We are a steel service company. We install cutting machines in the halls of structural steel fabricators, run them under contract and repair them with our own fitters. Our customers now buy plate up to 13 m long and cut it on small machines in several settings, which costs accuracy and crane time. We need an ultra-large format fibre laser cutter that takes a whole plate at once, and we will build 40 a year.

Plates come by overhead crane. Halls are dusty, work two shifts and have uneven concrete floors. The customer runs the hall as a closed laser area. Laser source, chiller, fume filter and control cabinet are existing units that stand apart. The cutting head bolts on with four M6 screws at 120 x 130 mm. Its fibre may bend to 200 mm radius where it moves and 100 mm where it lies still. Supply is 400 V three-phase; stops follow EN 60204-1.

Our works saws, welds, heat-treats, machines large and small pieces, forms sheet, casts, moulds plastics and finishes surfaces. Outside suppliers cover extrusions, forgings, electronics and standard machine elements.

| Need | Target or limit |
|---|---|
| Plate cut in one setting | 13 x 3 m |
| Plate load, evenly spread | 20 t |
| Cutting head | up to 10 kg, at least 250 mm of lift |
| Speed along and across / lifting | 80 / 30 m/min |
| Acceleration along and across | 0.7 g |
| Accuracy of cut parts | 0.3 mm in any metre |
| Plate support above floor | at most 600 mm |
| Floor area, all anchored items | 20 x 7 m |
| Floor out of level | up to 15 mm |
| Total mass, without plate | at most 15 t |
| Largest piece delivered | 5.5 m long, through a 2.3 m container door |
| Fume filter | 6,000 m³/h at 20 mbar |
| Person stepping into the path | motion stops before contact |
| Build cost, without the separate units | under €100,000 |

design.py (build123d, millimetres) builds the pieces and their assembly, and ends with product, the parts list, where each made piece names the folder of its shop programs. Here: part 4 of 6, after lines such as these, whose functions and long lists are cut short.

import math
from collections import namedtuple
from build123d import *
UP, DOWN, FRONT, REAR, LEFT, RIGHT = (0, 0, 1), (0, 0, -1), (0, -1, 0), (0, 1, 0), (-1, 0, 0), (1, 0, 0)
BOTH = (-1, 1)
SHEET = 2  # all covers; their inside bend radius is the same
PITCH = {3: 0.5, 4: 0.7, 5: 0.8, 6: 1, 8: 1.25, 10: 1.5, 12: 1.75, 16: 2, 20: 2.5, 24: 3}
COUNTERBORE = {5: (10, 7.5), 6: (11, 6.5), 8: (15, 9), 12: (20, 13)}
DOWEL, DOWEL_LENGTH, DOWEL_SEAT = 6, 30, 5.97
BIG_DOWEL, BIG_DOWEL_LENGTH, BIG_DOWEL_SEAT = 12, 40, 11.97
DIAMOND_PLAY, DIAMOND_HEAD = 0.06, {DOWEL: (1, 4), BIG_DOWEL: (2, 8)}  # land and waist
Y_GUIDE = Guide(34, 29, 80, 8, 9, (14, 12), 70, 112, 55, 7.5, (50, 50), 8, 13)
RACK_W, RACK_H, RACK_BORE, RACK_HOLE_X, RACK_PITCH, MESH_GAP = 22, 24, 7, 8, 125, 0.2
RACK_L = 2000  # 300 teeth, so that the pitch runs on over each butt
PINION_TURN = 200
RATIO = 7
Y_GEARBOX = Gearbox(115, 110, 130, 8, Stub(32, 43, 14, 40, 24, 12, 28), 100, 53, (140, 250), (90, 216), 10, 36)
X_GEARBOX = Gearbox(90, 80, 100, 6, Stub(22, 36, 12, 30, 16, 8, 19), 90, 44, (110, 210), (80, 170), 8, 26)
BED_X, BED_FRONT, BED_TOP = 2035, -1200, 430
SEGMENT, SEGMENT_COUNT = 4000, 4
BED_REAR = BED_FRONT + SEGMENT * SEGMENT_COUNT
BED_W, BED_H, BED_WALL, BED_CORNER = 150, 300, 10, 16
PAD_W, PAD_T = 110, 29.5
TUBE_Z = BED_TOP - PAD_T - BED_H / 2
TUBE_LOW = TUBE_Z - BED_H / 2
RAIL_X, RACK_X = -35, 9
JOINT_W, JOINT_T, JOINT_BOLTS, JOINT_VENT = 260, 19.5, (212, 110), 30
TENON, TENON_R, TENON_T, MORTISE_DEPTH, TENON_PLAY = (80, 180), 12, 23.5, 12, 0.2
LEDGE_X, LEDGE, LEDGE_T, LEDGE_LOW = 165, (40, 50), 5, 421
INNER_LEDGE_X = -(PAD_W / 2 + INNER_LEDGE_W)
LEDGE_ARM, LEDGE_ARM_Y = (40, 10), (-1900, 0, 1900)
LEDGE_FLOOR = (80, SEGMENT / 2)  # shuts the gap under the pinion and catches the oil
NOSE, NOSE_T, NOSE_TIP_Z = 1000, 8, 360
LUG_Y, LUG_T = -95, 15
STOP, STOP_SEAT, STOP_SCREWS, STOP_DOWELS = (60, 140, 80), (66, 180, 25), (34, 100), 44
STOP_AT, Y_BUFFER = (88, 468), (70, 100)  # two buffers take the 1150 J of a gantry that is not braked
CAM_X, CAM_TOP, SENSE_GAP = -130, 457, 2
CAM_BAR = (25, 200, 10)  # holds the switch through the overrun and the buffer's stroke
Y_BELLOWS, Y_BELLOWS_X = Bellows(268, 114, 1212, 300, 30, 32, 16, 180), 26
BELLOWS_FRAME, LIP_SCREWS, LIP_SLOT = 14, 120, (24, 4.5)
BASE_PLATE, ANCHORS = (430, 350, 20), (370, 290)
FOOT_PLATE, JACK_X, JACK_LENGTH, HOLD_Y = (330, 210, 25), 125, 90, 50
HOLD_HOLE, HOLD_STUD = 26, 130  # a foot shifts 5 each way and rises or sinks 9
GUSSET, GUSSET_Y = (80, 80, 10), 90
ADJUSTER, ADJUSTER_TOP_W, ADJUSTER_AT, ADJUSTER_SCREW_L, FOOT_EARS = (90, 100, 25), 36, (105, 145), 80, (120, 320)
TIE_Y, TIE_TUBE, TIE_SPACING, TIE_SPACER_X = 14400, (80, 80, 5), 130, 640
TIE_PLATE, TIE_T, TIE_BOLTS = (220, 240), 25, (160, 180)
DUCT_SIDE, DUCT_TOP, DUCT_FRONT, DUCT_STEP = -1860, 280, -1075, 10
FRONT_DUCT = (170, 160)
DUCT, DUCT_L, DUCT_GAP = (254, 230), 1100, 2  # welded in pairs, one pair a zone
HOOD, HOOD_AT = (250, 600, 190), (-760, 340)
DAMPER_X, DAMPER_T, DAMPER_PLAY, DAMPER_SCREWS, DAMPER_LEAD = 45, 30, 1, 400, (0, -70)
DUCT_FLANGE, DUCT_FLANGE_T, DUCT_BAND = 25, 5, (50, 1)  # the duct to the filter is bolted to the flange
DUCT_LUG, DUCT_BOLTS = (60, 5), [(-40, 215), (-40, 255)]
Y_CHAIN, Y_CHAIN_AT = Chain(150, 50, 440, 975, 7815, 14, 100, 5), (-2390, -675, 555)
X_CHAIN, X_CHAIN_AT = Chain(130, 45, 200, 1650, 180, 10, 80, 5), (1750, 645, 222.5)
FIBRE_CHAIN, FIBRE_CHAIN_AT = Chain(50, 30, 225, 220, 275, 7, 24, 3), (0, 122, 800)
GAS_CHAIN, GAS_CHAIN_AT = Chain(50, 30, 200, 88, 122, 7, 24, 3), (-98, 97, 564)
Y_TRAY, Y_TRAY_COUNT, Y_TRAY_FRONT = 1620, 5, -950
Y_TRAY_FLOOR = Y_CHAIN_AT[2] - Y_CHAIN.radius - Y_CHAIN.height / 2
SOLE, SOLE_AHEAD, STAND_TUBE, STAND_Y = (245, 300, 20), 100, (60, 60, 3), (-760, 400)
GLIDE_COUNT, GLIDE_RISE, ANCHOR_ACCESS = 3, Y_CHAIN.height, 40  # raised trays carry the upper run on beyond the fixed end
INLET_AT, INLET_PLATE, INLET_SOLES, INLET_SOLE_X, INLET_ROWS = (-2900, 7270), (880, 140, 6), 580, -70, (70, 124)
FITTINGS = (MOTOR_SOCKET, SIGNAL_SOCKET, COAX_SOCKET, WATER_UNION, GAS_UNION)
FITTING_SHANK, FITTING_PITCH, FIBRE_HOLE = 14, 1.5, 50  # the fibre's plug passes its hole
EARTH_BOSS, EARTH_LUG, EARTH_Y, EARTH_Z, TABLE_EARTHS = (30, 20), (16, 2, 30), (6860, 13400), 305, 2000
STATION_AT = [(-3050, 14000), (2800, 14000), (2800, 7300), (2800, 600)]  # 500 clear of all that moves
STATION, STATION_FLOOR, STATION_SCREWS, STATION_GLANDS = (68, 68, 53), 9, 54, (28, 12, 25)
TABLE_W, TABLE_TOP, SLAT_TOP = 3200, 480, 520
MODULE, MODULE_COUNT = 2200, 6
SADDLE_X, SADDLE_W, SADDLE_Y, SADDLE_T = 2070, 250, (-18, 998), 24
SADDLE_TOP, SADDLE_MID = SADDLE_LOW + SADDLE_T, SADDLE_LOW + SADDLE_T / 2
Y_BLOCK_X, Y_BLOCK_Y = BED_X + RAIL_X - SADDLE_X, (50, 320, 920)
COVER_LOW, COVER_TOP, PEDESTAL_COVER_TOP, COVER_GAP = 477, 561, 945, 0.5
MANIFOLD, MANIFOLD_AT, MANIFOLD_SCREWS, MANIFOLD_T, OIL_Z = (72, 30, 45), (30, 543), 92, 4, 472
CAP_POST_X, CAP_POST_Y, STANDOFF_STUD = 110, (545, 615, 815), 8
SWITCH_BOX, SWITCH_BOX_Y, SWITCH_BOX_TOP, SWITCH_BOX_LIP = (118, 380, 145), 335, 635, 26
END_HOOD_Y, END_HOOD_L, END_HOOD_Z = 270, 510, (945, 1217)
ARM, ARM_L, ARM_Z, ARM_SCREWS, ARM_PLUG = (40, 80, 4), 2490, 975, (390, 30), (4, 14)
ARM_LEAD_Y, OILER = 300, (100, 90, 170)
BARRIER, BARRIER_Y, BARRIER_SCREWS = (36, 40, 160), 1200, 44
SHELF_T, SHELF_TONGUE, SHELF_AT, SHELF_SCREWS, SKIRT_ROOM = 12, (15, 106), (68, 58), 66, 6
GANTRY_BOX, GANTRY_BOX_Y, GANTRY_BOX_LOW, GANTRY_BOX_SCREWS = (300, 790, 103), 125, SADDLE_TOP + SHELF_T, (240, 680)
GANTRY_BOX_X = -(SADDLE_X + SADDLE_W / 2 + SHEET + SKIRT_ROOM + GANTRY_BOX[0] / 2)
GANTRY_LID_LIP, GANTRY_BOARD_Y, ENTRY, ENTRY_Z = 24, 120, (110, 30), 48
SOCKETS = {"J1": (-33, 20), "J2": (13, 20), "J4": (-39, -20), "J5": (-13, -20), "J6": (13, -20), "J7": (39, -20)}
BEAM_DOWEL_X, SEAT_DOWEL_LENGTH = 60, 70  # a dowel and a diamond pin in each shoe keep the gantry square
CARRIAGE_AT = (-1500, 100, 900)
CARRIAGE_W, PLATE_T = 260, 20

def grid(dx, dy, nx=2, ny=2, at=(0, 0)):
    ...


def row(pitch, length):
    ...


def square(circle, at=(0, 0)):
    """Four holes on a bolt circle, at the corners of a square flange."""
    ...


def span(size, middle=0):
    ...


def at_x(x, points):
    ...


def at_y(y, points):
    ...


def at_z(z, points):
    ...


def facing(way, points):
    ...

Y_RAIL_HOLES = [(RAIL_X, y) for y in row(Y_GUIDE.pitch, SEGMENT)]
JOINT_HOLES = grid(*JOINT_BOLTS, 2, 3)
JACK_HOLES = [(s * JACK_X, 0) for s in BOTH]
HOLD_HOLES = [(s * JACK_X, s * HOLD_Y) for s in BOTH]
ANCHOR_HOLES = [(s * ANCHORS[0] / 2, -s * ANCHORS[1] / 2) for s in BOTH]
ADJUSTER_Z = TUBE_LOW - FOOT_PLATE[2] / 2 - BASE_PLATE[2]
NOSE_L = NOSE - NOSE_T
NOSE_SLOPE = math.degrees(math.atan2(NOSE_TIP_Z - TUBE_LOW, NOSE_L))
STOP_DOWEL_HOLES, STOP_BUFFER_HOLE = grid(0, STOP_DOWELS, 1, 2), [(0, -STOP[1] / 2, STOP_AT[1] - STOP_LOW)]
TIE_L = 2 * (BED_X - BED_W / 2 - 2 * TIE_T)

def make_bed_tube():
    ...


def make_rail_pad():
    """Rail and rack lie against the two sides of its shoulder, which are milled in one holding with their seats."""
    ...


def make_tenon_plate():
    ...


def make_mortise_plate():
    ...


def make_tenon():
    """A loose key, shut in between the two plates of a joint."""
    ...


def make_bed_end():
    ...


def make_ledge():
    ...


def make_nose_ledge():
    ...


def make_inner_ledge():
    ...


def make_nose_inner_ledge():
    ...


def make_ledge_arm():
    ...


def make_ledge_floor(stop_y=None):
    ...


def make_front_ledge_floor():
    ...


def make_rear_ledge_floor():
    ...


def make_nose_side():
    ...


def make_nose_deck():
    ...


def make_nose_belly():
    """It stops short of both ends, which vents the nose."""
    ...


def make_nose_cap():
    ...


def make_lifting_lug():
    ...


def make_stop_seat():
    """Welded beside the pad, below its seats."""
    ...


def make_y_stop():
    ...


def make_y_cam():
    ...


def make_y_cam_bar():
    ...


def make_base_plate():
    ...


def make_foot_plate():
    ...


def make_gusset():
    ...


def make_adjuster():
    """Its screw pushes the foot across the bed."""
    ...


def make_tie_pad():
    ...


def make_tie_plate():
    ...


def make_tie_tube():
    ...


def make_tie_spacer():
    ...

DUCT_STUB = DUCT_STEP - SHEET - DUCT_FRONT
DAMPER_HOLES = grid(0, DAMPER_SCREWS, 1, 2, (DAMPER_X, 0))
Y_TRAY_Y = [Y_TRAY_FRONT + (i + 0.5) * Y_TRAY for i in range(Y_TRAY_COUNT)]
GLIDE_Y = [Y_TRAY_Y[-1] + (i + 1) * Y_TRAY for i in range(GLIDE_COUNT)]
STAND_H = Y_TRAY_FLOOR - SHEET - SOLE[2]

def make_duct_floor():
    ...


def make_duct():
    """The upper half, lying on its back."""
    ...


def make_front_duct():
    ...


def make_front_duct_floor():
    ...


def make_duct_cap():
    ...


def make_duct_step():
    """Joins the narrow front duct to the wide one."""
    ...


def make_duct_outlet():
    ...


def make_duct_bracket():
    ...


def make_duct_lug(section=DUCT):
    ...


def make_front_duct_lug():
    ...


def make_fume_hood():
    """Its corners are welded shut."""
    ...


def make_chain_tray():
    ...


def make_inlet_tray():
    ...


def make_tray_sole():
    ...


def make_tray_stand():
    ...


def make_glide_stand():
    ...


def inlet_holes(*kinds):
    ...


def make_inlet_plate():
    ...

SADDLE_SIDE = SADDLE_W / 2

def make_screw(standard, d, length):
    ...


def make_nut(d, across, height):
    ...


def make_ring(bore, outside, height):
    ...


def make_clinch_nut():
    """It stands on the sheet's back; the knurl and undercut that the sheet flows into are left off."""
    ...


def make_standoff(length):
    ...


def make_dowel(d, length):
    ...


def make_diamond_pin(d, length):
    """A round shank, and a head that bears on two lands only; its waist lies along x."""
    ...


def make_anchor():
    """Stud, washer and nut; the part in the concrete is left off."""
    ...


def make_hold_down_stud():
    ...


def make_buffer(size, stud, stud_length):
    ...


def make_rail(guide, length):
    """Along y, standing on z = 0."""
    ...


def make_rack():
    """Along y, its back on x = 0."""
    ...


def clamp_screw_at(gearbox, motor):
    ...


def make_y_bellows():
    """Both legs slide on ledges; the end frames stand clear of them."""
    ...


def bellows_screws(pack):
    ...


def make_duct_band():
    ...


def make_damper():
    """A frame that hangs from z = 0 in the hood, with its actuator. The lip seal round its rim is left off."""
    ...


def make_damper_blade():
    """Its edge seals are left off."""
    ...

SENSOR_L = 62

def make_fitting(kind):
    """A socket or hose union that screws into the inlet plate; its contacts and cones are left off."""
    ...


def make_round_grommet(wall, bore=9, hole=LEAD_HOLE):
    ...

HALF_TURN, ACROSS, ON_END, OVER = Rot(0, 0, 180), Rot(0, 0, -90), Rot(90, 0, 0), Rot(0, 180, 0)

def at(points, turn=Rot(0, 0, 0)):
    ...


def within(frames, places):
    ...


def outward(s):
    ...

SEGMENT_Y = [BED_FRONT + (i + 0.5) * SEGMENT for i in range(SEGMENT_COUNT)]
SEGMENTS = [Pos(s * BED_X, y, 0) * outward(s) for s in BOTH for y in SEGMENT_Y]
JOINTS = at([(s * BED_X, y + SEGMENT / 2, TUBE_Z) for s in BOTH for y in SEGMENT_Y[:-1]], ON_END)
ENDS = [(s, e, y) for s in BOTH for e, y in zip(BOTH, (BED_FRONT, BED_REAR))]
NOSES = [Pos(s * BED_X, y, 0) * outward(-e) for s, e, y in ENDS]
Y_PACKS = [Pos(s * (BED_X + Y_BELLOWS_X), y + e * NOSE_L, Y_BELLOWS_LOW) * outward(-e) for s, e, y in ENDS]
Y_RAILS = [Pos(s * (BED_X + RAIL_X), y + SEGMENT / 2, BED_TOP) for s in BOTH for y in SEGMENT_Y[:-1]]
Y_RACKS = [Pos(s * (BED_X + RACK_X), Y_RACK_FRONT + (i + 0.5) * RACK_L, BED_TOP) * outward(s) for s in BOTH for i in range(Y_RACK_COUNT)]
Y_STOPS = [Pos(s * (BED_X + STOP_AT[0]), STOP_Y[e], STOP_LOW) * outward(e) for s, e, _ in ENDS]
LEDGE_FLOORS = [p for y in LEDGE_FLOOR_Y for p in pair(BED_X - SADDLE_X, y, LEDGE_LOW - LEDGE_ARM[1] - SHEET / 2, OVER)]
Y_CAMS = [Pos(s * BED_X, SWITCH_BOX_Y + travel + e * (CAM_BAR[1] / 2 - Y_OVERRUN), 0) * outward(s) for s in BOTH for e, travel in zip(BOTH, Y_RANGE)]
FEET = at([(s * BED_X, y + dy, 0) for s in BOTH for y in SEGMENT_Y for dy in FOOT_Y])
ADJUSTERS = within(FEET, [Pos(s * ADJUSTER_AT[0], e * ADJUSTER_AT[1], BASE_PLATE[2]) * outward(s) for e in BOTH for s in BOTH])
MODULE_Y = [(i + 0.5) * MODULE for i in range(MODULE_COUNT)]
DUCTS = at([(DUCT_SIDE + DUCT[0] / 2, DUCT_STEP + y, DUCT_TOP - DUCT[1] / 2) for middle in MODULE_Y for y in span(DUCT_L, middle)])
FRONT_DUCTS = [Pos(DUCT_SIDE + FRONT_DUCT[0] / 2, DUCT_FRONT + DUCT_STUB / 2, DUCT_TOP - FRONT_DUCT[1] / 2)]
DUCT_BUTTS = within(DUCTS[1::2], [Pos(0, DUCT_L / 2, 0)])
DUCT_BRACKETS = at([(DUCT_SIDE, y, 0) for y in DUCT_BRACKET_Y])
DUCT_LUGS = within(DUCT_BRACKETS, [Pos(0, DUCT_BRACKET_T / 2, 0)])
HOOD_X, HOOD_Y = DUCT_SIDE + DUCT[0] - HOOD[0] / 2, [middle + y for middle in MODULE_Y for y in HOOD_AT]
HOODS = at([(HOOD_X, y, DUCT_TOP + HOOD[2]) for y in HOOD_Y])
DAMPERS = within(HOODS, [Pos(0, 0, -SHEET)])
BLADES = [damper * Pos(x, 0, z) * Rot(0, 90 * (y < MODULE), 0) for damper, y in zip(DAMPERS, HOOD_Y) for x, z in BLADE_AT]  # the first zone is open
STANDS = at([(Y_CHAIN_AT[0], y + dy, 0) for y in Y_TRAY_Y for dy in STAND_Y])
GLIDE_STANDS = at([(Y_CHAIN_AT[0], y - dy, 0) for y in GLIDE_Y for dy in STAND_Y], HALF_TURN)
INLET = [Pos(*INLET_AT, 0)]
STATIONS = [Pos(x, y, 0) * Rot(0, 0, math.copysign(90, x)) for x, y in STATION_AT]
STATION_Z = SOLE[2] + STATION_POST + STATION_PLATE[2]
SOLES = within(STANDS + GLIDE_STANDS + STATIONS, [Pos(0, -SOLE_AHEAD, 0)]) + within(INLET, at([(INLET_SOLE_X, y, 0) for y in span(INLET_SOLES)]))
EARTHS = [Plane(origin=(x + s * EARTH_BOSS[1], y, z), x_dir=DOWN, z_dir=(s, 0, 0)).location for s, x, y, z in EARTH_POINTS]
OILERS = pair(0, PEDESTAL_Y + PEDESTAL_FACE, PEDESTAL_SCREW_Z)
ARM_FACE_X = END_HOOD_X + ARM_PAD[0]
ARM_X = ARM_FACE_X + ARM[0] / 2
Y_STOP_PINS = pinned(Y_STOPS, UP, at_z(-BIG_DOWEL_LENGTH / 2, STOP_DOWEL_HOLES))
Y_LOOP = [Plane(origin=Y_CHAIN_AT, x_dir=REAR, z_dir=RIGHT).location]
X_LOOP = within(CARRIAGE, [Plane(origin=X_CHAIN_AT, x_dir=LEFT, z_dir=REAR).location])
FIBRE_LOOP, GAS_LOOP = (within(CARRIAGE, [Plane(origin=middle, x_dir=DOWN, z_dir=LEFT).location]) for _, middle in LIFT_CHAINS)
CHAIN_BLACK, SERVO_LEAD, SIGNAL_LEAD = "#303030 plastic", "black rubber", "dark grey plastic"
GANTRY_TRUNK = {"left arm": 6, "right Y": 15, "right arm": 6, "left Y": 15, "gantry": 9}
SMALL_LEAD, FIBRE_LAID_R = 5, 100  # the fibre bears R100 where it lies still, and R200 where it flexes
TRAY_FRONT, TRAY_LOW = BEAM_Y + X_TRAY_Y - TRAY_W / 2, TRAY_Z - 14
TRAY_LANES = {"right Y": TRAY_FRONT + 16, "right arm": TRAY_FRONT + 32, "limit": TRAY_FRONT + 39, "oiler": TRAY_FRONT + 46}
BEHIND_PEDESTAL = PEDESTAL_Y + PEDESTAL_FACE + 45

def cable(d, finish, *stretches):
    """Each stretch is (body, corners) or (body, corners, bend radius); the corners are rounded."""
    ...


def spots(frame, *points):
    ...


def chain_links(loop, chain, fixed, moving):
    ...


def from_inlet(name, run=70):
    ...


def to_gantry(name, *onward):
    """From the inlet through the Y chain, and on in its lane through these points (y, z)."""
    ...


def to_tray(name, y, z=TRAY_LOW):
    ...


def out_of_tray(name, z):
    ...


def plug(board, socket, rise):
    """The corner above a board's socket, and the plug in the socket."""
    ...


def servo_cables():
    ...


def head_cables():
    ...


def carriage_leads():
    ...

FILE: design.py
def gantry_leads():
    entry_y, entry_z, drop_x = GANTRY_BOX_Y + GANTRY_BOX[1] / 2, GANTRY_BOX_LOW + ENTRY_Z, -SADDLE_X - SADDLE_SIDE - 75

    def into_box(socket, y):
        corner, end = plug(0, socket, 75)
        return at_x(end.X, [(y, entry_z), (entry_y - 60, entry_z), (entry_y - 180, corner.Z)]) + [corner, end]

    def from_left(socket, y, z):
        return [(GANTRY_BOX_X + SOCKETS[socket][0], y, z), *into_box(socket, y)]

    def from_right(socket, name, x, y, z):
        return [(x, y, z), *out_of_tray(name, z)[::-1], *at_y(TRAY_LANES[name], [(drop_x, TRAY_LOW), (drop_x, entry_z)]), *into_box(socket, TRAY_LANES[name])]

    switch, under, behind = BED_X + CAM_X, SWITCH_BOX_TOP - SWITCH_BOX[2] - 10, BEHIND_PEDESTAL - 10
    limit = [(SWITCH_BOX_Y, CAM_TOP + SENSE_GAP + SENSOR_L), (SWITCH_BOX_Y, COVER_TOP), (behind - 70, COVER_TOP), (behind - 70, under), (behind, under)]
    left, right = (spots(oiler, (-OILER[0] / 2, 65, 30))[0] for oiler in OILERS)
    ways = [at_x(-switch, [*limit, (behind, entry_z + 40)]) + from_left("J6", behind, entry_z + 40), [left, *from_left("J7", left.Y, left.Z)],
            at_x(switch, limit) + from_right("J5", "limit", switch, behind, ARM_Z - 20), [right, right - (60, 0, 0), *from_right("J4", "oiler", right.X - 60, right.Y, ARM_Z - 40)]]
    return [cable(GANTRY_TRUNK["gantry"], SIGNAL_LEAD, *to_gantry("gantry", (entry_y + 80, entry_z + 200)), ("gantry", into_box("J1", entry_y + 80))),
            *[cable(SMALL_LEAD, SIGNAL_LEAD, ("gantry", way)) for way in ways]]


def safety_leads():
    """One cable to each arm's light barriers, and one along the floor from stop button to stop button."""
    runs, hole, (front, rear) = [], END_HOOD_Y + ARM_LEAD_Y, span(2 * BARRIER_Y, END_HOOD_Y)
    for s, name in zip(BOTH, ("left arm", "right arm")):
        outside, wall, inside = (s * (SADDLE_X + x) for x in (ARM_FACE_X - 55, ARM_FACE_X, ARM_X + 6))
        way = out_of_tray(name, ARM_Z) if s > 0 else [(outside, hole, TRAY_LOW)]
        runs += [cable(GANTRY_TRUNK[name], SIGNAL_LEAD, *to_tray(name, way[0][1]), ("gantry", [*way, (outside, hole, ARM_Z), (inside, hole, ARM_Z), *at_z(ARM_Z - 3, [(inside, front), (wall, front)])])),
                 cable(SMALL_LEAD, SIGNAL_LEAD, ("gantry", at_z(ARM_Z + 3, [(wall, front), (inside, front), (inside, rear), (wall, rear)])))]
    (spacing, gland, z), floor, start = STATION_GLANDS, 4, from_inlet("stops", 90)
    drop = [(STATION[1] / 2 + gland, STATION_Z + z), (85, STATION_Z + z), (85, floor)]
    leaving, entering = ([spots(station, *at_x(s * spacing / 2, drop[::-s])) for station in STATIONS] for s in BOTH)
    start += at_x(start[1].X, [(start[1].Y, floor), (entering[0][0].Y, floor)])
    return runs + [cable(7, SIGNAL_LEAD, ("frame", a + b)) for a, b in zip([start, *leaving], entering)]


def oil_lines():
    """From each oiler to its saddle's manifold, and on to the three blocks. The X and Z guides, X rack and ball nut are greased by hand."""
    (x, y), (_, pump_y, pump_z) = MANIFOLD_AT, spots(OILERS[1], (0, OILER[1] / 2, -100))[0]
    ways = [[(0, pump_y, pump_z), (0, pump_y, pump_z - 20), (x, y, pump_z - 60), (x, y, SADDLE_TOP + MANIFOLD_T)]]
    for middle, outlet in zip(Y_BLOCK_Y, (x, x - 20, x - 20)):
        e = math.copysign(1, middle - y)
        nipple, turn = middle - e * Y_GUIDE.block_l / 2, min(middle + 170, y + 45)
        ways.append(at_z(OIL_Z, [(outlet, y + e * MANIFOLD[1] / 2), (outlet, turn), (Y_BLOCK_X, turn + e * 60), (Y_BLOCK_X, nipple)]))
    return [cable(4, "white plastic", ("gantry", [(s * (SADDLE_X + u), v, w) for u, v, w in way])) for s in BOTH for way in ways]


def frame_leads():
    """The dampers' two bus leads, and the earth from the inlet through the left bed and each table module to the right bed."""
    runs, (x, z), inner = [], (HOOD_X + DAMPER_LEAD[0], DUCT_TOP + HOOD[2] + DAMPER_LEAD[1]), DUCT_SIDE - 35
    for s, name, last in zip(BOTH, ("front dampers", "rear dampers"), (HOOD_Y[0], HOOD_Y[-1])):
        (socket, turn), gap = from_inlet(name, 690 - s * 10), INLET_AT[1] + 220 + s * 10
        runs.append(cable(6, SIGNAL_LEAD, ("frame", [socket, turn, *at_y(gap, [(turn.X, turn.Z), (inner, turn.Z), (inner, z), (x, z)]), (x, last + HOOD[1] / 2 - 50, z)])))
    lugs = [[round(v) for v in spots(frame, (EARTH_LUG[2], 0, 5))[0]] for frame in EARTHS[1:]]
    for a, b, low in zip(lugs[::2], lugs[1::2], (40, 4, *[80] * MODULE_COUNT)):
        runs.append(cable(7, "green plastic", ("frame", [a, *at_z(low, dict.fromkeys([(a[0], a[1]), (b[0], a[1]), (b[0], b[1])])), b])))
    return runs


CABLES = [*chain_links(Y_LOOP, Y_CHAIN, "frame", "gantry"), *chain_links(X_LOOP, X_CHAIN, "gantry", "carriage"),
          *chain_links(FIBRE_LOOP, FIBRE_CHAIN, "carriage", "slide"), *chain_links(GAS_LOOP, GAS_CHAIN, "carriage", "slide"),
          *servo_cables(), *head_cables(), *carriage_leads(), *gantry_leads(), *safety_leads(), *oil_lines(), *frame_leads()]


# The list of parts

STEEL, THIN_STEEL, ALUMINIUM = "mild steel S235", "steel DC01", "aluminium 6061-T6"
DARK, GREY, BLACK, RED, WHITE, YELLOW = "#3c3c3e paint", "#505052 paint", "#262626 paint", "#d8343a paint", "#dcdee0 paint", "#e6b63c paint"
BLACK_ALU, BLACK_PLASTIC = "#2a2a2c anodised", "black plastic"
Y_GUIDE_SET, X_GUIDE_SET, Z_GUIDE_SET, CROSS_GUIDE_SET = "linear guide HGH35CA", "linear guide HGH25CA", "linear guide HGH20CA", "linear guide HGH25CA, preloaded, 220 long"
Y_RACK_SET, X_RACK_SET = "helical rack and pinion set, module 2, grade 6, 30 teeth, splined bore 32", "helical rack and pinion set, module 2, grade 6, 30 teeth, splined bore 22"
Y_GEARS, X_GEARS = (f"planetary gearbox size {size}, 7:1, 3 arcmin, IP65, splined shaft on taper roller bearings" for size in (Y_GEARBOX.flange, X_GEARBOX.flange))
Y_SERVO = "AC servo motor 400 V 4500 W, 14.3 N m, absolute encoder, spring-applied brake 18 N m"
X_SERVO = "AC servo motor 400 V 1500 W, 4.8 N m, absolute encoder, spring-applied brake 6 N m"
Z_SERVO = "AC servo motor 400 V 750 W, 2.4 N m, absolute encoder, spring-applied brake"
DAMPER_UNIT, STOP_STATION = "louvre damper 594 x 187 with bus actuator 24 V 5 W", "emergency stop station IP65, twist release, two NC contacts, 24 V 3 A"
PROXIMITY_SWITCH = "inductive proximity switch M12, 24 V, flush, range 4 mm"
BALL_SCREW_SET, SCREW_BEARING, CUTTING_HEAD = "ball screw 20 x 10 C5 with flange nut, ends machined", "angular contact ball bearing 3202-2RS", "autofocus fibre laser cutting head with height sensor"

PIECES, PLACES = {}, {}


def listed(name, piece, places, entry):
    PIECES[name], PLACES[name] = entry, places
    return [place * piece for place in places]


def made(name, piece, material, finish, places, **more):
    return listed(name, piece, places, {"folder": name.lower().replace(" ", "_"), "material": material, "finish": finish, **more})


def bought(name, piece, what, material, finish, grams, places, **more):
    return listed(name, piece, places, {"bought": what, "material": material, "finish": finish, "grams": grams, **more})


def standard(name, size, places, piece=None):
    if piece is None:
        norm, thread = size.split(" M")
        piece = make_screw(norm, *map(int, thread.split("x")))
    return listed(name, piece, places, {"bought": size})


def tapped(d, depth, way, points, pitch=None):
    return [{"male": False, "d": d, "pitch": pitch or PITCH[d], "from": list(p), "to": list(Vector(p) - Vector(way) * depth)} for p in points]


def threaded(d, low, high, pitch=None, male=True):
    return [{"male": male, "d": d, "pitch": pitch or PITCH[d], "from": [0, 0, high], "to": [0, 0, low]}]


def clinch_nuts(name, places):
    return bought(name, make_clinch_nut(), "self-clinching nut M4, knurled, for 2 mm sheet", "hardened steel", "zinc steel", 0.7, places, threads=threaded(4, -1.4, 2, male=False))


def standoffs(name, length, places):
    threads = threaded(5, -STANDOFF_STUD, 0) + tapped(5, 10, UP, [(0, 0, length)])
    return bought(name, make_standoff(length), f"hexagon standoff M5 x {length}, male and female", "steel", "zinc steel", round(0.43 * length), places, threads=threads)


def dowels(name, places, d=DOWEL, length=DOWEL_LENGTH):
    return standard(name, f"ISO2338 {d}x{length}", places, make_dowel(d, length))


def diamond_pins(name, places, d=DOWEL, length=DOWEL_LENGTH):
    what = f"diamond locating pin {d} x {length}, shank m6, head {d - DIAMOND_PLAY:g}"
    return bought(name, make_diamond_pin(d, length), what, "hardened steel", "steel", {DOWEL_LENGTH: 5, BIG_DOWEL_LENGTH: 27, SEAT_DOWEL_LENGTH: 47}[length], places)


def fittings(name, kind, what, grams):
    return bought(name, make_fitting(kind), what, "brass", "chrome", grams, within(INLET, facing(LEFT, inlet_holes(kind))), threads=threaded(kind.thread, -FITTING_SHANK, 0, FITTING_PITCH))


def block_threads(guide):
    return tapped(guide.tap, guide.tap_depth, UP, at_z(guide.top, grid(*guide.holes)))


def gearbox_threads(gearbox, motor):
    return tapped(gearbox.screw, 16, DOWN, at_z(0, square(gearbox.circle))) + tapped(motor.screw, 22, UP, at_z(gearbox.height, square(motor.circle)))


def centre_thread(stub):
    return tapped(stub.screw, stub.screw_depth, DOWN, [(0, 0, -stub.end)])


def collar_thread(gearbox, motor):
    x, _, z = clamp_screw_at(gearbox, motor)
    return tapped(5, 13, FRONT, [(x, 1, z)])


def copies(*names, x=(-math.inf, math.inf), y=(-math.inf, math.inf)):
    """The copies of these pieces whose origins lie within x and y."""
    return [f"{name}-{i}" for name in names for i, p in enumerate(PLACES[name], 1) if x[0] <= p.position.X <= x[1] and y[0] <= p.position.Y <= y[1]]


def through(first, last):
    names = list(PLACES)
    return copies(*names[names.index(first):names.index(last) + 1])


def joined(name, other, how="weld", count=1, **where):
    """Joins each copy of a piece to the nearest copies of another."""
    spots = dict(zip(copies(other), (p.position for p in PLACES[other])))
    chosen = copies(name, **where)
    return [[copy, near, how] for copy, p in zip(copies(name), PLACES[name]) if copy in chosen for near in sorted(spots, key=lambda c: (spots[c] - p.position).length)[:count]]


def pressed_pins(seat, *sets):
    """The dowels and diamond pins of these sets are pressed into the seat."""
    return [j for name in sets for kind in ("dowel", "diamond pin") for j in joined(f"{name} {kind}", seat, "press")]


def put(what, way=None, travel=100, **where):
    step = {"put": copies(what, **where) if isinstance(what, str) else what}
    return {**step, "from": list(way), "travel": travel} if way else step


def led(what, *path, **where):
    return {**put(what, **where), "path": [list(move) for move in path]}


def driven(name, travel=100, **where):
    """Each copy goes in along its own axis."""
    chosen = copies(name, **where)
    ways = {copy: tuple(round(v) for v in Plane(place).z_dir) for copy, place in zip(copies(name), PLACES[name]) if copy in chosen}
    return [put([copy for copy in ways if ways[copy] == way], way, travel) for way in sorted(set(ways.values()))]


def aside(name, steps, *path):
    """Steps that build a group, and the step that brings it in."""
    return [{"group": name, "steps": [s for s in steps if s.get("put") != []]}, led(["@" + name], *path)]


def side(s, middle=0):
    return (middle, math.inf) if s > 0 else (-math.inf, middle)


def segment_steps(s, middle):
    here, out, inward = dict(x=side(s), y=span(SEGMENT - 1, middle)), (s, 0, 0), (-s, 0, 0)
    steps = [put("Bed tube", **here)]
    steps += [put("Bed end", (0, e, 0), x=side(s), y=span(100, middle + e * SEGMENT / 2)) for e in BOTH]
    steps += [put("Mortise plate", REAR, **here), put("Tenon plate", FRONT, **here), put("Rail pad", UP, **here),
              put("Foot plate", DOWN, **here), put("Stop seat", out, **here)]
    steps += [put("Gusset", (e, 0, 0), x=span(10, s * BED_X + e * BED_W / 2), y=here["y"]) for e in BOTH]
    steps += [put(copies("Front ledge floor", "Ledge floor", "Rear ledge floor", x=side(s), y=span(10, y)), out) for y in span(LEDGE_FLOOR[1], middle)]
    steps += [put("Ledge arm", out, **here), put("Ledge", UP, 150, **here), put("Inner ledge", inward, **here), put("Y cam", inward, **here), put("Y cam bar", UP, **here),
              *driven("Earth boss", x=span(2 * BED_W, s * BED_X), y=here["y"]), put("Tie pad", inward, **here), put("Duct bracket", inward, **here)]
    for e, end in zip(BOTH, (BED_FRONT, BED_REAR)):
        if abs(end - middle) < SEGMENT:
            nose, way = dict(x=side(s), y=span(NOSE + 20, end + e * NOSE / 2)), (0, e, 0)
            steps += [put("Nose side", way, **nose), put("Nose belly", DOWN, 400, **nose), put("Nose deck", UP, **nose), put("Nose cap", way, **nose), put("Lifting lug", out, **nose),
                      put("Nose ledge", out, **nose), put("Nose inner ledge", inward, **nose)]
    steps += [led("Jack screw", (0, 0, JACK_LENGTH), (e * 200, 0, 0), x=span(10, s * BED_X + e * JACK_X), y=here["y"]) for e in BOTH]
    return aside("bed " + copies("Bed tube", **here)[0][-1], steps + [put("Tenon", FRONT, **here)], (0, -MORTISE_DEPTH - 2, 0), (0, 0, 600))


def bed_steps():
    steps = [put("Base plate"), put("Adjuster", UP), put("Anchor", UP, x=span(2 * BED_X + BASE_PLATE[0]))]
    steps += [step for s in BOTH for middle in SEGMENT_Y[::-1] for step in segment_steps(s, middle)]
    steps += [led("Joint bolt", (0, 200, 0), (e * 100, 0, 0), (0, 0, 500), x=span(10, s * BED_X + e * JOINT_BOLTS[0] / 2)) for s in BOTH for e in BOTH]
    steps += [led(copies("Adjuster screw")[i::2], (s * 150, 0, 0), (0, 0, 500)) for i, s in enumerate(BOTH)]
    for name in ("Hold down stud", "Hold down washer", "Hold down nut"):
        steps += [led(name, (0, 0, 140), (e * 100, 0, 0), (0, 0, 500), x=span(10, s * BED_X + e * JACK_X)) for s in BOTH for e in BOTH]
    steps += aside("rear tie", [put(["Tie tube-1"]), put("Tie spacer", UP), put(["Tie tube-2"], UP), put(["Tie plate-1"], LEFT), put(["Tie plate-2"], RIGHT)], (0, 1600, 0))
    steps += [put("Tie bolt", (-s, 0, 0), x=side(s)) for s in BOTH]
    steps += [put(copies("Y rail")[::2], UP), put(copies("Y rail")[1::2], UP), put("Y end rail", UP), put("Y rail screw", UP)]
    steps += [led("Y block", (0, BED_FRONT - y - Y_GUIDE.block_l, 0), (0, 0, 200), y=span(10, y)) for y in Y_BLOCK_Y[::-1]]
    steps += [put(copies("Y rack")[::2], UP), put(copies("Y rack")[1::2], UP)]
    return steps + [put(name, UP) for name in ("Y rack screw", "Y stop dowel", "Y stop diamond pin", "Y stop", "Y stop screw")] + driven("Y buffer", 40)


def duct_steps():
    steps = []
    for i, y in enumerate(MODULE_Y, 1):
        here = dict(y=span(MODULE, y + 2 * DUCT_STEP))
        parts = [put([f"Duct floor-{2 * i}"]), put([f"Duct floor-{2 * i - 1}"], FRONT), put([f"Duct-{2 * i}"], UP), put([f"Duct-{2 * i - 1}"], UP),
                 put("Duct outlet", REAR, **here), put("Duct lug", LEFT, **here), put("Fume hood", UP, **here)]
        if i == 1:
            parts += [put(name, FRONT) for name in ("Duct step", "Front duct floor", "Front duct", "Duct cap")] + [put("Front duct lug", LEFT)]
        steps += aside(f"duct {i}", parts, (300, 0, 0), (0, 0, 600))
    steps += [put("Duct bolt", REAR, 30), {**put("Duct band"), "in_place": "wound"}, put(copies("Hood grommet")[::2], FRONT), put(copies("Hood grommet")[1::2], REAR)]
    return steps + [put(copies("Damper", "Damper blade", y=span(10, y)), RIGHT, 200) for y in HOOD_Y] + [put("Damper screw", UP)]


def floor_steps():
    """What is anchored beside the beds."""
    steps = []
    for i, y in enumerate(Y_TRAY_Y[::-1] + GLIDE_Y, 1):
        here = dict(x=span(10, Y_CHAIN_AT[0]), y=span(Y_TRAY, y + 2 * (SOLE_AHEAD if y in GLIDE_Y else -SOLE_AHEAD)))
        steps += aside(f"chain tray {i}", [put(copies("Chain tray", "Inlet tray", **here)), put(copies("Tray stand", "Glide stand", **here), DOWN), put("Tray sole", DOWN, **here)], (0, 0, 600))
    here = dict(x=span(SOLE[0], INLET_AT[0]), y=span(INLET_PLATE[0], INLET_AT[1]))
    steps += aside("inlet", [put("Inlet plate"), put("Tray sole", DOWN, **here), *driven("Earth boss", **here)], (0, 0, 600))
    steps += [put(name, LEFT) for name in ("Motor socket", "Signal socket", "Coax socket", "Water union", "Gas union", "Fibre grommet")]
    for i, (x, y) in enumerate(STATION_AT, 1):
        here = dict(x=span(SOLE[1], x), y=span(10, y))
        steps += aside(f"stop post {i}", [put("Tray sole", **here), put("Button post", UP, **here), put("Button plate", UP, **here)], (0, 0, 1200))
    steps += [put("Anchor", UP, 300, x=side(s, s * (BED_X + BASE_PLATE[0] / 2))) for s in BOTH]
    return steps + [put([f"Button box-{i}", f"Stop button-{i}"], UP) for i, _ in enumerate(STATIONS, 1)] + [put("Button box screw", UP)]


def table_steps():
    steps = []
    for i, y in enumerate(MODULE_Y, 1):
        here = dict(y=span(MODULE, y))
        frame = [put("Low cross rail", **here), put("Low long rail", UP, **here), put("Leg boss", DOWN, **here), put("Table post", UP, **here), put("Comb rib", UP, 300, **here),
                 put("Top cross rail", UP, 150, **here), put("Top long rail", UP, 150, **here)]
        for s in BOTH:
            frame += [put(copies("Top rail cap", "Low rail cap", x=side(s), **here), (s, 0, 0)), put("Link sleeve", (0, s, 0), y=span(MODULE / 2, y + s * MODULE / 4))]
        frame += [*[put("Zone wall", (0, s, 0), y=span(MODULE / 2, y + s * MODULE / 4)) for s in BOTH], put("Port sheet", LEFT, **here), put("Side sheet", RIGHT, **here), put("Earth boss", RIGHT, x=span(100, TABLE_W / 2), **here)]
        steps += aside(f"table module {i}", frame + [put("Foot nut", DOWN, **here), put("Levelling foot", DOWN, 120, **here)], (0, 0, 600))
    steps += [put("Link bolt", FRONT, 150), put("Link nut", REAR), put(copies("Middle slag tray", "Slag tray", "Side slag tray"), UP, 400)]
    return steps + [put(name, UP) for name in ("Cross burn bar", "Long burn bar", "Slat")] + driven("Earth lug", 20) + driven("Earth screw", 40)


def drive_steps(axis, name, out, **where):
    unit = [put(copies(f"{axis} gearbox", f"{axis} gearbox output", f"{axis} gearbox input", **where)), put(f"{axis} gearbox plate", DOWN, 120, **where),
            put(f"{axis} gearbox screw", DOWN, 120, **where), put(f"{axis} pinion", DOWN, **where), put(f"{axis} pinion screw", DOWN, **where)]
    return aside(name, unit, (0, 0, 450)) + [put(f"{axis} plate washer", UP, **where), put(f"{axis} plate screw", UP, **where),
                                             put(copies(f"{axis} motor", f"{axis} motor rotor", **where), UP, 300), put(f"{axis} motor screw", UP, 250, **where),
                                             led(f"{axis} clamp screw", (105 * out[1], -105 * out[0], 0), (0, 0, 400), **where)]


def saddle_steps(s):
    here, out, inward, hand = dict(x=side(s, s * 1700)), (s, 0, 0), (-s, 0, 0), "Left" if s < 0 else "Right"
    return [*aside(hand + " saddle", [put("Saddle plate", **here), put("Striker", DOWN, **here), put("Striker screw", DOWN, **here)], (0, 0, 200)),
            put("Y block screw", UP, **here), put("Pedestal dowel", UP, **here), put("Pedestal diamond pin", UP, **here),
            *aside(hand + " pedestal", [put("Pedestal foot", **here), put("Pedestal tube", UP, **here), put("Pedestal head", UP, **here)], (0, 0, 100)),
            put("Pedestal screw", UP, **here), put("Push block", UP, **here), put("Push block screw", UP, **here), *drive_steps("Y", hand + " Y drive", out, **here), put("Push screw", out, **here),
            put("Oil manifold", UP, **here), put("Manifold screw", UP, **here), *[put(name, UP) for name in ("Box shelf", "Shelf screw") if s < 0],
            *aside(hand + " front cap", [put("Front saddle cap", **here), *driven("Cap nut", 10, y=side(-1), **here)], (0, 0, 150)), put("Front cap screw", FRONT, 14, **here), put("Cap standoff", UP, 20, **here),
            *aside(hand + " rear cap", [put("Rear saddle cap", **here), *driven("Cap nut", 10, y=side(1), **here)], (0, 500, 0)), put("Rear cap screw", REAR, **here), put("Cap top screw", UP, 20, **here),
            *driven("Lip screw", 20, **here),
            led(hand + " skirt", (s * (SKIRT_ROOM - 1), 0, 0), (0, 0, 150)), put("Outer skirt screw", out, **here), put("Inner skirt", inward, 50, **here), put("Inner skirt screw", inward, 50, **here),
            put("Switch bracket", UP, **here), put("Switch bracket screw", inward, 50, **here), put("Y limit switch", UP, **here), put("Y switch nut", UP, **here)]


def beam_steps():
    steps = [put("Seat bar", UP), put("Cross rail", UP), put("Cross rail screw", UP), *[put("Cross block", (s, 0, 0), 150, x=side(s, SADDLE_X)) for s in BOTH],
             *[put(name, UP) for name in ("Seat dowel", "Seat diamond pin", "Beam shoe", "Shoe screw", "Beam dowel", "Beam diamond pin", "Beam")], put("Beam bolt", UP, 300)]
    for i, way in enumerate((FRONT, UP)):
        steps += [put([f"X rail-{i + 1}"], way), put(("Front", "Top")[i] + " rail screw", way)]
    steps += [put("X block", LEFT, 900), put(["X rack-1"], UP), put(["X rack-2"], UP)] + [put(name, UP) for name in ("X rack screw", "X stop dowel", "X stop diamond pin", "X stop", "X stop screw", "X cam", "X cam screw")]
    for s, hand in zip(BOTH, ("Left", "Right")):
        steps += aside(hand + " tray", [put(hand + " beam tray"), put("Tray bracket", DOWN, 200, x=side(s))], (0, 0, 300))
    return steps + [put("Tray bracket screw", REAR)]


def carriage_steps():
    here = dict(x=span(CARRIAGE_W, CARRIAGE_AT[0]))
    frame = [put("Lift base"), put("Carriage dowel", REAR), put("Carriage diamond pin", REAR), put("Top plate", REAR), put("Top plate screw", FRONT), put("Cheek", UP, 300), put("Cheek front screw", FRONT), put("Cheek foot screw", DOWN)]
    steps = aside("carriage frame", frame, (0, 0, 300)) + [put("Top block screw", UP), put("Front block screw", FRONT), put("Push block", UP, **here), put("Push block screw", UP, **here)]
    steps += [put("X limit switch", UP), put("X switch nut", UP), put("Z home switch", REAR), put("Z switch nut", REAR), *drive_steps("X", "X drive", REAR), put("Push screw", REAR, **here)]
    steps += [put(name, (s, 0, 0), 40, x=side(s, CARRIAGE_AT[0])) for s in BOTH for name in ("Buffer plate", "Buffer plate screw", "X buffer", "Hook strip")]
    screw = [put(copies("Ball screw", "Ball nut")), put("Nut seat", DOWN, 320), put("Ball nut screw", UP), put("Z flag", REAR), put("Z flag screw", REAR)]
    for i, way, housing, ring in ((1, DOWN, "Floating housing", "Lower stop ring"), (2, UP, "Bearing housing", "Stop ring")):
        end = [put(housing), put([f"Bearing outer ring-{i}", f"Bearing inner ring-{i}"], way), put([f"Bearing cap-{i}"], way),
               put(copies("Bearing cap screw")[4 * i - 4:4 * i], way), put(ring, (0, 0, -way[2]))]
        screw += aside(f"screw bearing {i}", end, (0, 0, 120 * way[2])) + [put([f"Lock nut-{i}"], way)]
    steps += [put("Z rail", FRONT), put("Z rail screw", FRONT), put("Z block", UP, 400), put("Housing dowel", FRONT), put("Housing diamond pin", FRONT), *aside("lift screw", screw, (0, -100, 0)), put("Housing screw", FRONT), put("Coupling", UP),
              put("Mount dowel", UP), put("Mount diamond pin", UP), put("Motor mount", UP), put("Mount screw", UP), put(copies("Z motor", "Z motor rotor"), UP), put("Z motor screw", UP, 200)]
    steps += [put(name, FRONT) for name in ("Slide", "Z block screw", "Nut seat screw", "Chain mast", "Mast screw", "Head adapter", "Adapter screw")]
    steps += [put(copies("Cutting head", "Ceramic ring", "Nozzle"), FRONT), put("Head screw", FRONT, 150)]
    steps += aside("deck", [put("Deck"), put("Chain anchor", UP), put("Chain anchor screw", DOWN)], (0, 0, 200))
    return steps + [put(name, UP) for name in ("Deck screw", "Gas valve", "Gas valve screw")] + board_steps(**here)


def board_steps(**where):
    return [put(name, UP, 150, **where) for name in ("Board box", "Board spacer", "Junction board", "Board screw", "Board box lid", "Board lid screw", "Trunk grommet", "Lead grommet", "Blind grommet")]


def cover_steps():
    steps = []
    for s, hand in zip(BOTH, ("Left", "Right")):
        here, out, inward = dict(x=side(s)), (s, 0, 0), (-s, 0, 0)
        steps += [put("Pedestal cover", out, 300, **here), put("Pedestal cover screw", FRONT, 20, **here), put("Oiler", UP, 500, **here), put("Oiler screw", REAR, 20, **here),
                  *aside(hand + " panel", [put("Pedestal panel", **here), put("Panel nut", out, **here)], (-s * 150, 0, 0), (0, 0, -85), (0, -600, 0)),
                  put("Panel screw", inward, 20, **here), put("Switch box", UP, 120, **here), put("Switch box screw", inward, 20, **here),
                  put(hand + " end plate", out), put("End plate screw", out, **here), put("X bellows", UP, 300, **here), put("X bellows screw", out, **here),
                  put(hand + " end hood", out, 300), put("End hood screw", out, **here),
                  *aside(hand + " arm", [put("Barrier arm", **here), put("Arm pad", inward, **here)], (s * 100, 0, 0)), put("Arm screw", inward, 40, **here),
                  put("Arm grommet", inward, 20, **here), put("Light barrier", inward, 50, **here), put("Barrier screw", inward, 50, **here),
                  *[put("Arm plug", (0, e, 0), y=side(e), **here) for e in BOTH]]
    steps += [put("Y bellows", UP, 150), *[put("Y bellows screw", (0, e, 0), y=side(e)) for e in BOTH],
              *aside("gantry box", [put("Gantry box"), *[put("Gantry box nut", (0, -e, 0), 20, y=side(e)) for e in BOTH]], (-300, 0, 0)), put("Gantry box screw", UP, 120), put("Grommet", REAR),
              *board_steps(x=side(-1, -SADDLE_X)), put("Gantry box lid", UP), *[put("Gantry lid screw", (0, e, 0), y=side(e)) for e in BOTH],
              put("Chain bracket", LEFT), put("Chain bracket screw", LEFT), put(["Y chain end-1"], UP, 200), put(["Y chain end-2"], LEFT, 200), put("Y chain tray screw", UP, 200), put("Y tray nut", DOWN, 40), put("Y chain bracket screw", DOWN),
              put("Lift chain end", UP, 300), put("Mast chain screw", FRONT), put("Fibre chain screw", REAR, 45), put("Gas chain screw", FRONT, 45),
              put("Red cover", FRONT, 250), put("Belly standoff", DOWN, 20), *aside("box back", [put("Box back"), *driven("Back nut", 20)], (0, 500, 0)), put("Belly screw", DOWN, 20), put("Box back screw", REAR)]
    for s, hand in zip(BOTH, ("Left", "Right")):
        here, out = dict(x=side(s, CARRIAGE_AT[0])), (s, 0, 0)
        steps += [put(name, out, 20, **here) for name in ("Red cover screw", "Lift guard", "Guard screw")]
        steps += aside(hand + " side", [put(hand + " box side"), put("Lid nut", (-s, 0, 0), **here)], (20 * s, 0, 0)) + [put(name, out, 20, **here) for name in ("Box side screw", "Thumb screw")]
        steps += aside(hand + " shielded wing", [put(hand + " wing"), put("Spark shield", out, **here), put("Shield screw", FRONT, **here)], (20 * s, 0, 0), (0, 0, 300)) + [put("Wing screw", out, 20, **here), led("Wing foot screw", (20 * s, 0, 0), (0, 0, -250), **here)]
    steps += [put(["X chain end-1"], UP), put(["X chain end-2"], RIGHT), put("X chain tray screw", UP), put("X tray nut", DOWN), put("X chain deck screw", UP, 200), put("Red lid", REAR, 900)]
    return steps + [put("Lid screw", (s, 0, 0), x=side(s, CARRIAGE_AT[0])) for s in BOTH]

def welds():
    single = [("Rail pad", "Bed tube"), ("Bed end", "Bed tube"), ("Tenon plate", "Bed tube"), ("Mortise plate", "Bed tube"), ("Foot plate", "Bed tube"), ("Gusset", "Foot plate"), ("Gusset", "Bed tube"),
              ("Adjuster", "Base plate"), ("Ledge arm", "Rail pad"), ("Ledge arm", "Ledge"), ("Inner ledge", "Rail pad"), ("Stop seat", "Rail pad"), ("Stop seat", "Bed tube"),
              ("Y cam", "Bed tube"), ("Y cam bar", "Y cam"), ("Tie pad", "Bed tube"), ("Duct bracket", "Bed tube"), ("Front ledge floor", "Rail pad"), ("Ledge floor", "Rail pad"), ("Rear ledge floor", "Rail pad"),
              ("Nose side", "Bed end"), ("Nose side", "Nose deck"), ("Nose side", "Nose belly"), ("Nose side", "Nose cap"), ("Lifting lug", "Nose side"),
              ("Nose ledge", "Nose cap"), ("Nose ledge", "Ledge"), ("Nose inner ledge", "Nose cap"), ("Nose inner ledge", "Nose side"),
              ("Duct", "Duct floor"), ("Duct lug", "Duct"), ("Duct lug", "Duct floor"), ("Fume hood", "Duct"), ("Duct outlet", "Duct"), ("Duct outlet", "Duct floor"),
              ("Duct step", "Duct"), ("Duct step", "Duct floor"), ("Duct step", "Front duct"), ("Front duct", "Front duct floor"), ("Duct cap", "Front duct"), ("Front duct lug", "Front duct"),
              ("Tray stand", "Tray sole"), ("Glide stand", "Tray sole"), ("Glide stand", "Chain tray"), ("Button post", "Tray sole"), ("Button plate", "Button post"),
              ("Table post", "Low cross rail"), ("Table post", "Top cross rail"), ("Leg boss", "Low cross rail"), ("Link sleeve", "Top cross rail"), ("Top rail cap", "Top cross rail"), ("Low rail cap", "Low cross rail"),
              ("Side sheet", "Low long rail"), ("Side sheet", "Top long rail"), ("Port sheet", "Low long rail"), ("Port sheet", "Top long rail"),
              ("Pedestal tube", "Pedestal foot"), ("Pedestal tube", "Pedestal head"), ("Arm pad", "Barrier arm")]
    double = [("Tie tube", "Tie plate"), ("Tie spacer", "Tie tube"), ("Inlet plate", "Tray sole"),
              ("Low long rail", "Low cross rail"), ("Top long rail", "Top cross rail"), ("Comb rib", "Low cross rail"), ("Comb rib", "Top cross rail")]
    seams = [j for a, b in single for j in joined(a, b)] + [j for a, b in double for j in joined(a, b, count=2)]
    for s, tray, beam_tray in zip(BOTH, ("Chain tray", "Inlet tray"), ("Left beam tray", "Right beam tray")):
        seams += joined("Tray stand", tray, y=side(s, Y_TRAY_Y[-1] - Y_TRAY / 2)) + joined("Tray bracket", beam_tray, x=side(s)) + joined("Earth boss", "Bed tube", x=span(2 * BED_W, s * BED_X))
    seams += [[a, b, "weld"] for name in ("Duct", "Duct floor") for a, b in zip(copies(name)[::2], copies(name)[1::2])]
    seams += [j for y in (0, *MODULE_Y) for j in joined("Table post", "Zone wall", y=(y, y + MODULE / 2))]
    return seams + joined("Earth boss", "Inlet plate", x=span(100, INLET_AT[0])) + joined("Earth boss", "Low long rail", x=span(100, TABLE_W / 2))


def rack_drive(name, axis, on, i, frame, rack, turn):
    """Bodies, joints and couples of one motor, gearbox and pinion."""
    pinion, rotor, middle = name + " pinion", name + " rotor", list(frame.position)
    return ({pinion: [f"{axis} {n}-{i}" for n in ("gearbox output", "pinion", "pinion screw")], rotor: [f"{axis} {n}-{i}" for n in ("motor rotor", "gearbox input", "clamp screw")]},
            [{"name": body, "type": "hinge", "on": on, "moves": body, "at": middle, "axis": UP} for body in (pinion, rotor)],
            [{"follows": pinion, "drive": axis, "ratio": turn * 360 / PINION_TURN, "between": [f"{axis} pinion-{i}", rack], "unit": True},
             {"follows": rotor, "drive": pinion, "ratio": RATIO, "between": [f"{axis} gearbox input-{i}", f"{axis} gearbox output-{i}"], "unit": True}])


if __name__ == "__main__":
    assembly = Compound(children=[
        *made("Base plate", make_base_plate(), STEEL, DARK, FEET, threads=tapped(16, BASE_PLATE[2], UP, at_z(BASE_PLATE[2], HOLD_HOLES))),  # Base plate
        *made("Adjuster", make_adjuster(), STEEL, DARK, ADJUSTERS),  # Adjuster
        *standard("Adjuster screw", f"ISO4017 M12x{ADJUSTER_SCREW_L}", within(ADJUSTERS, facing(RIGHT, [(FOOT_EARS[0] / 2 + ADJUSTER_SCREW_L - ADJUSTER_AT[0], 0, ADJUSTER_Z)]))),  # Adjuster screw
        *bought("Anchor", make_anchor(), "floor anchor M16 with nut and washer", "steel", "zinc steel", 115, within(FEET, at(at_z(BASE_PLATE[2], ANCHOR_HOLES))) + within(SOLES, [Pos(0, 0, SOLE[2])]), threads=threaded(16, -BASE_PLATE[2], 0)),  # Anchor
        *made("Foot plate", make_foot_plate(), STEEL, DARK, within(FEET, [Pos(0, 0, TUBE_LOW)])),  # Foot plate
        *made("Gusset", make_gusset(), STEEL, DARK, within(FEET, [Pos(s * BED_W / 2, e * GUSSET_Y, TUBE_LOW) * outward(s) for s in BOTH for e in BOTH])),  # Gusset
        *standard("Jack screw", f"ISO4017 M24x{JACK_LENGTH}", within(FEET, at(at_z(BASE_PLATE[2] + JACK_LENGTH, JACK_HOLES)))),  # Jack screw
        *bought("Hold down stud", make_hold_down_stud(), "threaded stud DIN 976 M16 x 130", "steel", "blackened steel", 170, within(FEET, at(at_z(1, HOLD_HOLES))), threads=threaded(16, 0, HOLD_STUD)),  # Hold down stud
        *bought("Hold down washer", make_ring(17, 40, 6), "heavy washer DIN 7349, 17 x 40 x 6", "steel", "blackened steel", 48, within(FEET, at(at_z(TUBE_LOW, HOLD_HOLES)))),  # Hold down washer
        *standard("Hold down nut", "ISO4032 M16", within(FEET, at(at_z(TUBE_LOW + 6, HOLD_HOLES))), make_nut(16, 24, 14.8)),  # Hold down nut
        *made("Bed tube", make_bed_tube(), STEEL, GREY, within(SEGMENTS, [Pos(0, 0, TUBE_Z)])),  # Bed tube
        *made("Rail pad", make_rail_pad(), STEEL, DARK, within(SEGMENTS, [Pos(0, 0, BED_TOP)])),  # Rail pad
        *made("Tenon plate", make_tenon_plate(), STEEL, DARK, within(JOINTS, [Pos(0, 0, -JOINT_T)])),  # Tenon plate
        *made("Mortise plate", make_mortise_plate(), STEEL, DARK, within(JOINTS, [Pos(0, 0, JOINT_T) * OVER])),  # Mortise plate
        *made("Tenon", make_tenon(), STEEL, "steel", within(JOINTS, [Pos(0, 0, -TENON_T / 2)])),  # Tenon
        *standard("Joint bolt", "ISO4762 M16x40", within(JOINTS, facing(DOWN, at_z(-JOINT_T, JOINT_HOLES)))),  # Joint bolt
        *made("Bed end", make_bed_end(), STEEL, GREY, within(NOSES, [Pos(0, JOINT_T, TUBE_Z) * ON_END])),  # Bed end
        *made("Ledge arm", make_ledge_arm(), STEEL, DARK, within(SEGMENTS, at([((LEDGE_X + PAD_W / 2) / 2, y, LEDGE_LOW - LEDGE_ARM[1]) for y in LEDGE_ARM_Y]))),  # Ledge arm
        *made("Ledge", make_ledge(), STEEL, GREY, within(SEGMENTS, [Pos(LEDGE_X, 0, LEDGE_LOW) * HALF_TURN])),  # Ledge
        *made("Inner ledge", make_inner_ledge(), STEEL, DARK, within(SEGMENTS, [Pos(INNER_LEDGE_X, 0, LEDGE_LOW)])),  # Inner ledge
        *made("Front ledge floor", make_front_ledge_floor(), THIN_STEEL, DARK, LEDGE_FLOORS[:2]),  # Front ledge floor
        *made("Ledge floor", make_ledge_floor(), THIN_STEEL, DARK, LEDGE_FLOORS[2:-2]),  # Ledge floor
        *made("Rear ledge floor", make_rear_ledge_floor(), THIN_STEEL, DARK, LEDGE_FLOORS[-2:]),  # Rear ledge floor
        *made("Nose side", make_nose_side(), STEEL, GREY, within(NOSES, at([(s * (BED_W - NOSE_T) / 2, 0, 0) for s in BOTH]))),  # Nose side
        *made("Nose deck", make_nose_deck(), STEEL, GREY, within(NOSES, [Pos(0, -NOSE_L / 2, BED_TOP - NOSE_T)])),  # Nose deck
        *made("Nose belly", make_nose_belly(), STEEL, GREY, within(NOSES, [Pos(0, -NOSE_L / 2, (TUBE_LOW + NOSE_TIP_Z) / 2 + NOSE_T) * Rot(-NOSE_SLOPE, 0, 0)])),  # Nose belly
        *made("Nose cap", make_nose_cap(), STEEL, GREY, [Pos(s * BED_X, y + e * (NOSE - NOSE_T / 2), 0) * outward(s) for s, e, y in ENDS]),  # Nose cap
        *made("Nose ledge", make_nose_ledge(), STEEL, GREY, [Pos(s * (BED_X + LEDGE_X), y + e * NOSE_L / 2, LEDGE_LOW) * outward(-s) for s, e, y in ENDS]),  # Nose ledge
        *made("Nose inner ledge", make_nose_inner_ledge(), STEEL, GREY, [Pos(s * (BED_X + INNER_LEDGE_X), y + e * NOSE_L / 2, LEDGE_LOW) * outward(s) for s, e, y in ENDS]),  # Nose inner ledge
        *made("Lifting lug", make_lifting_lug(), STEEL, DARK, [Pos(s * (BED_X + BED_W / 2), y - e * LUG_Y, 0) * outward(s) for s, e, y in ENDS]),  # Lifting lug
        *made("Stop seat", make_stop_seat(), STEEL, DARK, Y_STOPS),  # Stop seat
        *dowels("Y stop dowel", Y_STOP_PINS.round, BIG_DOWEL, BIG_DOWEL_LENGTH),  # Y stop dowel
        *diamond_pins("Y stop diamond pin", Y_STOP_PINS.diamond, BIG_DOWEL, BIG_DOWEL_LENGTH),  # Y stop diamond pin
        *made("Y stop", make_y_stop(), STEEL, "blackened steel", Y_STOPS),  # Y stop
        *standard("Y stop screw", "ISO4762 M12x90", within(Y_STOPS, at(at_z(STOP[2] - COUNTERBORE[12][1], grid(*STOP_SCREWS))))),  # Y stop screw
        *bought("Y buffer", make_buffer(Y_BUFFER, 12, 25), "cellular polyurethane buffer 70 x 100 with M12 stud", "rubber", "black rubber", 300, within(Y_STOPS, facing(FRONT, STOP_BUFFER_HOLE)), threads=threaded(12, -25, 0)),  # Y buffer
        *made("Y cam", make_y_cam(), STEEL, DARK, Y_CAMS),  # Y cam
        *made("Y cam bar", make_y_cam_bar(), STEEL, DARK, within(Y_CAMS, [Pos(CAM_X, 0, CAM_TOP - CAM_BAR[2])])),  # Y cam bar
        *made("Tie pad", make_tie_pad(), STEEL, DARK, at([(s * (TIE_L / 2 + 1.5 * TIE_T), TIE_Y, TUBE_Z) for s in BOTH])),  # Tie pad
        *made("Tie plate", make_tie_plate(), STEEL, DARK, at([(s * (TIE_L + TIE_T) / 2, TIE_Y, TUBE_Z) for s in BOTH])),  # Tie plate
        *made("Tie tube", make_tie_tube(), STEEL, DARK, at([(0, TIE_Y, TUBE_Z + s * TIE_SPACING / 2) for s in BOTH], ACROSS)),  # Tie tube
        *made("Tie spacer", make_tie_spacer(), STEEL, DARK, at([(s * TIE_SPACER_X, TIE_Y, TUBE_Z) for s in BOTH], ON_END)),  # Tie spacer
        *standard("Tie bolt", "ISO4762 M16x45", [p for s in BOTH for p in facing((-s, 0, 0), at_x(s * TIE_L / 2, grid(*TIE_BOLTS, at=(TIE_Y, TUBE_Z))))]),  # Tie bolt
        *bought("Y rail", make_rail(Y_GUIDE, SEGMENT), Y_GUIDE_SET, "hardened steel", "steel", 25200, Y_RAILS),  # Y rail
        *bought("Y end rail", make_rail(Y_GUIDE, SEGMENT / 2), Y_GUIDE_SET, "hardened steel", "steel", 12600, at([(s * (BED_X + RAIL_X), y - e * SEGMENT / 4, BED_TOP) for s, e, y in ENDS])),  # Y end rail
        *standard("Y rail screw", "ISO4762 M8x30", within(SEGMENTS, at(at_z(BED_TOP + Y_GUIDE.height - Y_GUIDE.sink[1], Y_RAIL_HOLES)))),  # Y rail screw
        *bought("Y rack", make_rack(), Y_RACK_SET, "hardened steel", "blackened steel", 8200, Y_RACKS),  # Y rack
        *standard("Y rack screw", "ISO4762 M6x30", within(Y_RACKS, at([(RACK_HOLE_X, y, RACK_H - COUNTERBORE[6][1]) for y in row(RACK_PITCH, RACK_L)]))),  # Y rack screw
        *bought("Y bellows", make_y_bellows(), "flame-resistant way bellows 268 x 114, 300 pleats, with aluminium end frames", "PVC", "#2c2c2c plastic", 14000, Y_PACKS, threads=tapped(6, BELLOWS_FRAME, FRONT, bellows_screws(Y_BELLOWS))),  # Y bellows
        *standard("Y bellows screw", "ISO7380 M6x20", within(Y_PACKS, within([Pos(0, -NOSE_T, 0)], facing(FRONT, bellows_screws(Y_BELLOWS))))),  # Y bellows screw
        *made("Duct bracket", make_duct_bracket(), STEEL, BLACK, DUCT_BRACKETS),  # Duct bracket
        *made("Front duct lug", make_front_duct_lug(), STEEL, DARK, DUCT_LUGS[:2]),  # Front duct lug
        *made("Duct lug", make_duct_lug(), STEEL, DARK, DUCT_LUGS[2:]),  # Duct lug
        *standard("Duct bolt", "ISO4017 M8x16", within(DUCT_LUGS, facing(REAR, at_y(DUCT_LUG[1], DUCT_BOLTS)))),  # Duct bolt
        *made("Front duct", make_front_duct(), THIN_STEEL, DARK, within(FRONT_DUCTS, [Pos(0, 0, FRONT_DUCT[1] / 2) * OVER])),  # Front duct
        *made("Front duct floor", make_front_duct_floor(), THIN_STEEL, DARK, within(FRONT_DUCTS, [Pos(0, 0, -FRONT_DUCT[1] / 2)])),  # Front duct floor
        *made("Duct cap", make_duct_cap(), THIN_STEEL, DARK, within(FRONT_DUCTS, [Pos(0, -DUCT_STUB / 2, 0) * ON_END])),  # Duct cap
        *made("Duct step", make_duct_step(), THIN_STEEL, DARK, within(DUCTS[:1], [Pos(0, -DUCT_L / 2, 0) * ON_END])),  # Duct step
        *made("Duct", make_duct(), THIN_STEEL, DARK, within(DUCTS, [Pos(0, 0, DUCT[1] / 2) * OVER])),  # Duct
        *made("Duct floor", make_duct_floor(), THIN_STEEL, DARK, within(DUCTS, [Pos(0, 0, -DUCT[1] / 2)])),  # Duct floor
        *made("Duct outlet", make_duct_outlet(), STEEL, DARK, within(DUCT_BUTTS[-1:], [Pos(0, DUCT_FLANGE_T, 0) * ON_END])),  # Duct outlet
        *bought("Duct band", make_duct_band(), "self-adhesive butyl duct tape 50 x 1", "rubber", "black rubber", 65, DUCT_BUTTS[:-1]),  # Duct band
        *made("Fume hood", make_fume_hood(), THIN_STEEL, DARK, HOODS),  # Fume hood
        *bought("Damper", make_damper(), DAMPER_UNIT, "steel", BLACK, 3500, DAMPERS, threads=tapped(5, 12, UP, at_z(0, DAMPER_HOLES))),  # Damper
        *bought("Damper blade", make_damper_blade(), DAMPER_UNIT, "steel", "zinc steel", 490, BLADES),  # Damper blade
        *bought("Hood grommet", make_round_grommet(SHEET), "round cable grommet 9 x 14 x 2", "rubber", "black rubber", 1, within(HOODS, facing(REAR, [(DAMPER_LEAD[0], y, DAMPER_LEAD[1]) for y in span(HOOD[1] - SHEET)]))),  # Hood grommet
        *standard("Damper screw", "ISO7380 M5x12", within(HOODS, at(at_z(0, DAMPER_HOLES)))),  # Damper screw
        *made("Tray sole", make_tray_sole(), STEEL, DARK, SOLES),  # Tray sole
        *made("Tray stand", make_tray_stand(), STEEL, DARK, within(STANDS, [Pos(0, 0, SOLE[2] + STAND_H / 2) * ON_END])),  # Tray stand
        *made("Glide stand", make_glide_stand(), STEEL, DARK, within(GLIDE_STANDS, [Pos(0, 0, SOLE[2] + (STAND_H + GLIDE_RISE) / 2) * ON_END])),  # Glide stand
        *made("Chain tray", make_chain_tray(), THIN_STEEL, DARK, at([(Y_CHAIN_AT[0], y, Y_TRAY_FLOOR - SHEET) for y in Y_TRAY_Y[:-1]]) + at([(Y_CHAIN_AT[0], y, Y_TRAY_FLOOR - SHEET + GLIDE_RISE) for y in GLIDE_Y], HALF_TURN)),  # Chain tray
        *made("Inlet tray", make_inlet_tray(), THIN_STEEL, DARK, [Pos(Y_CHAIN_AT[0], Y_TRAY_Y[-1], Y_TRAY_FLOOR - SHEET)]),  # Inlet tray
        *made("Inlet plate", make_inlet_plate(), STEEL, DARK, INLET, threads=[t for kind in FITTINGS for t in tapped(kind.thread, INLET_PLATE[2], LEFT, inlet_holes(kind), FITTING_PITCH)]),  # Inlet plate
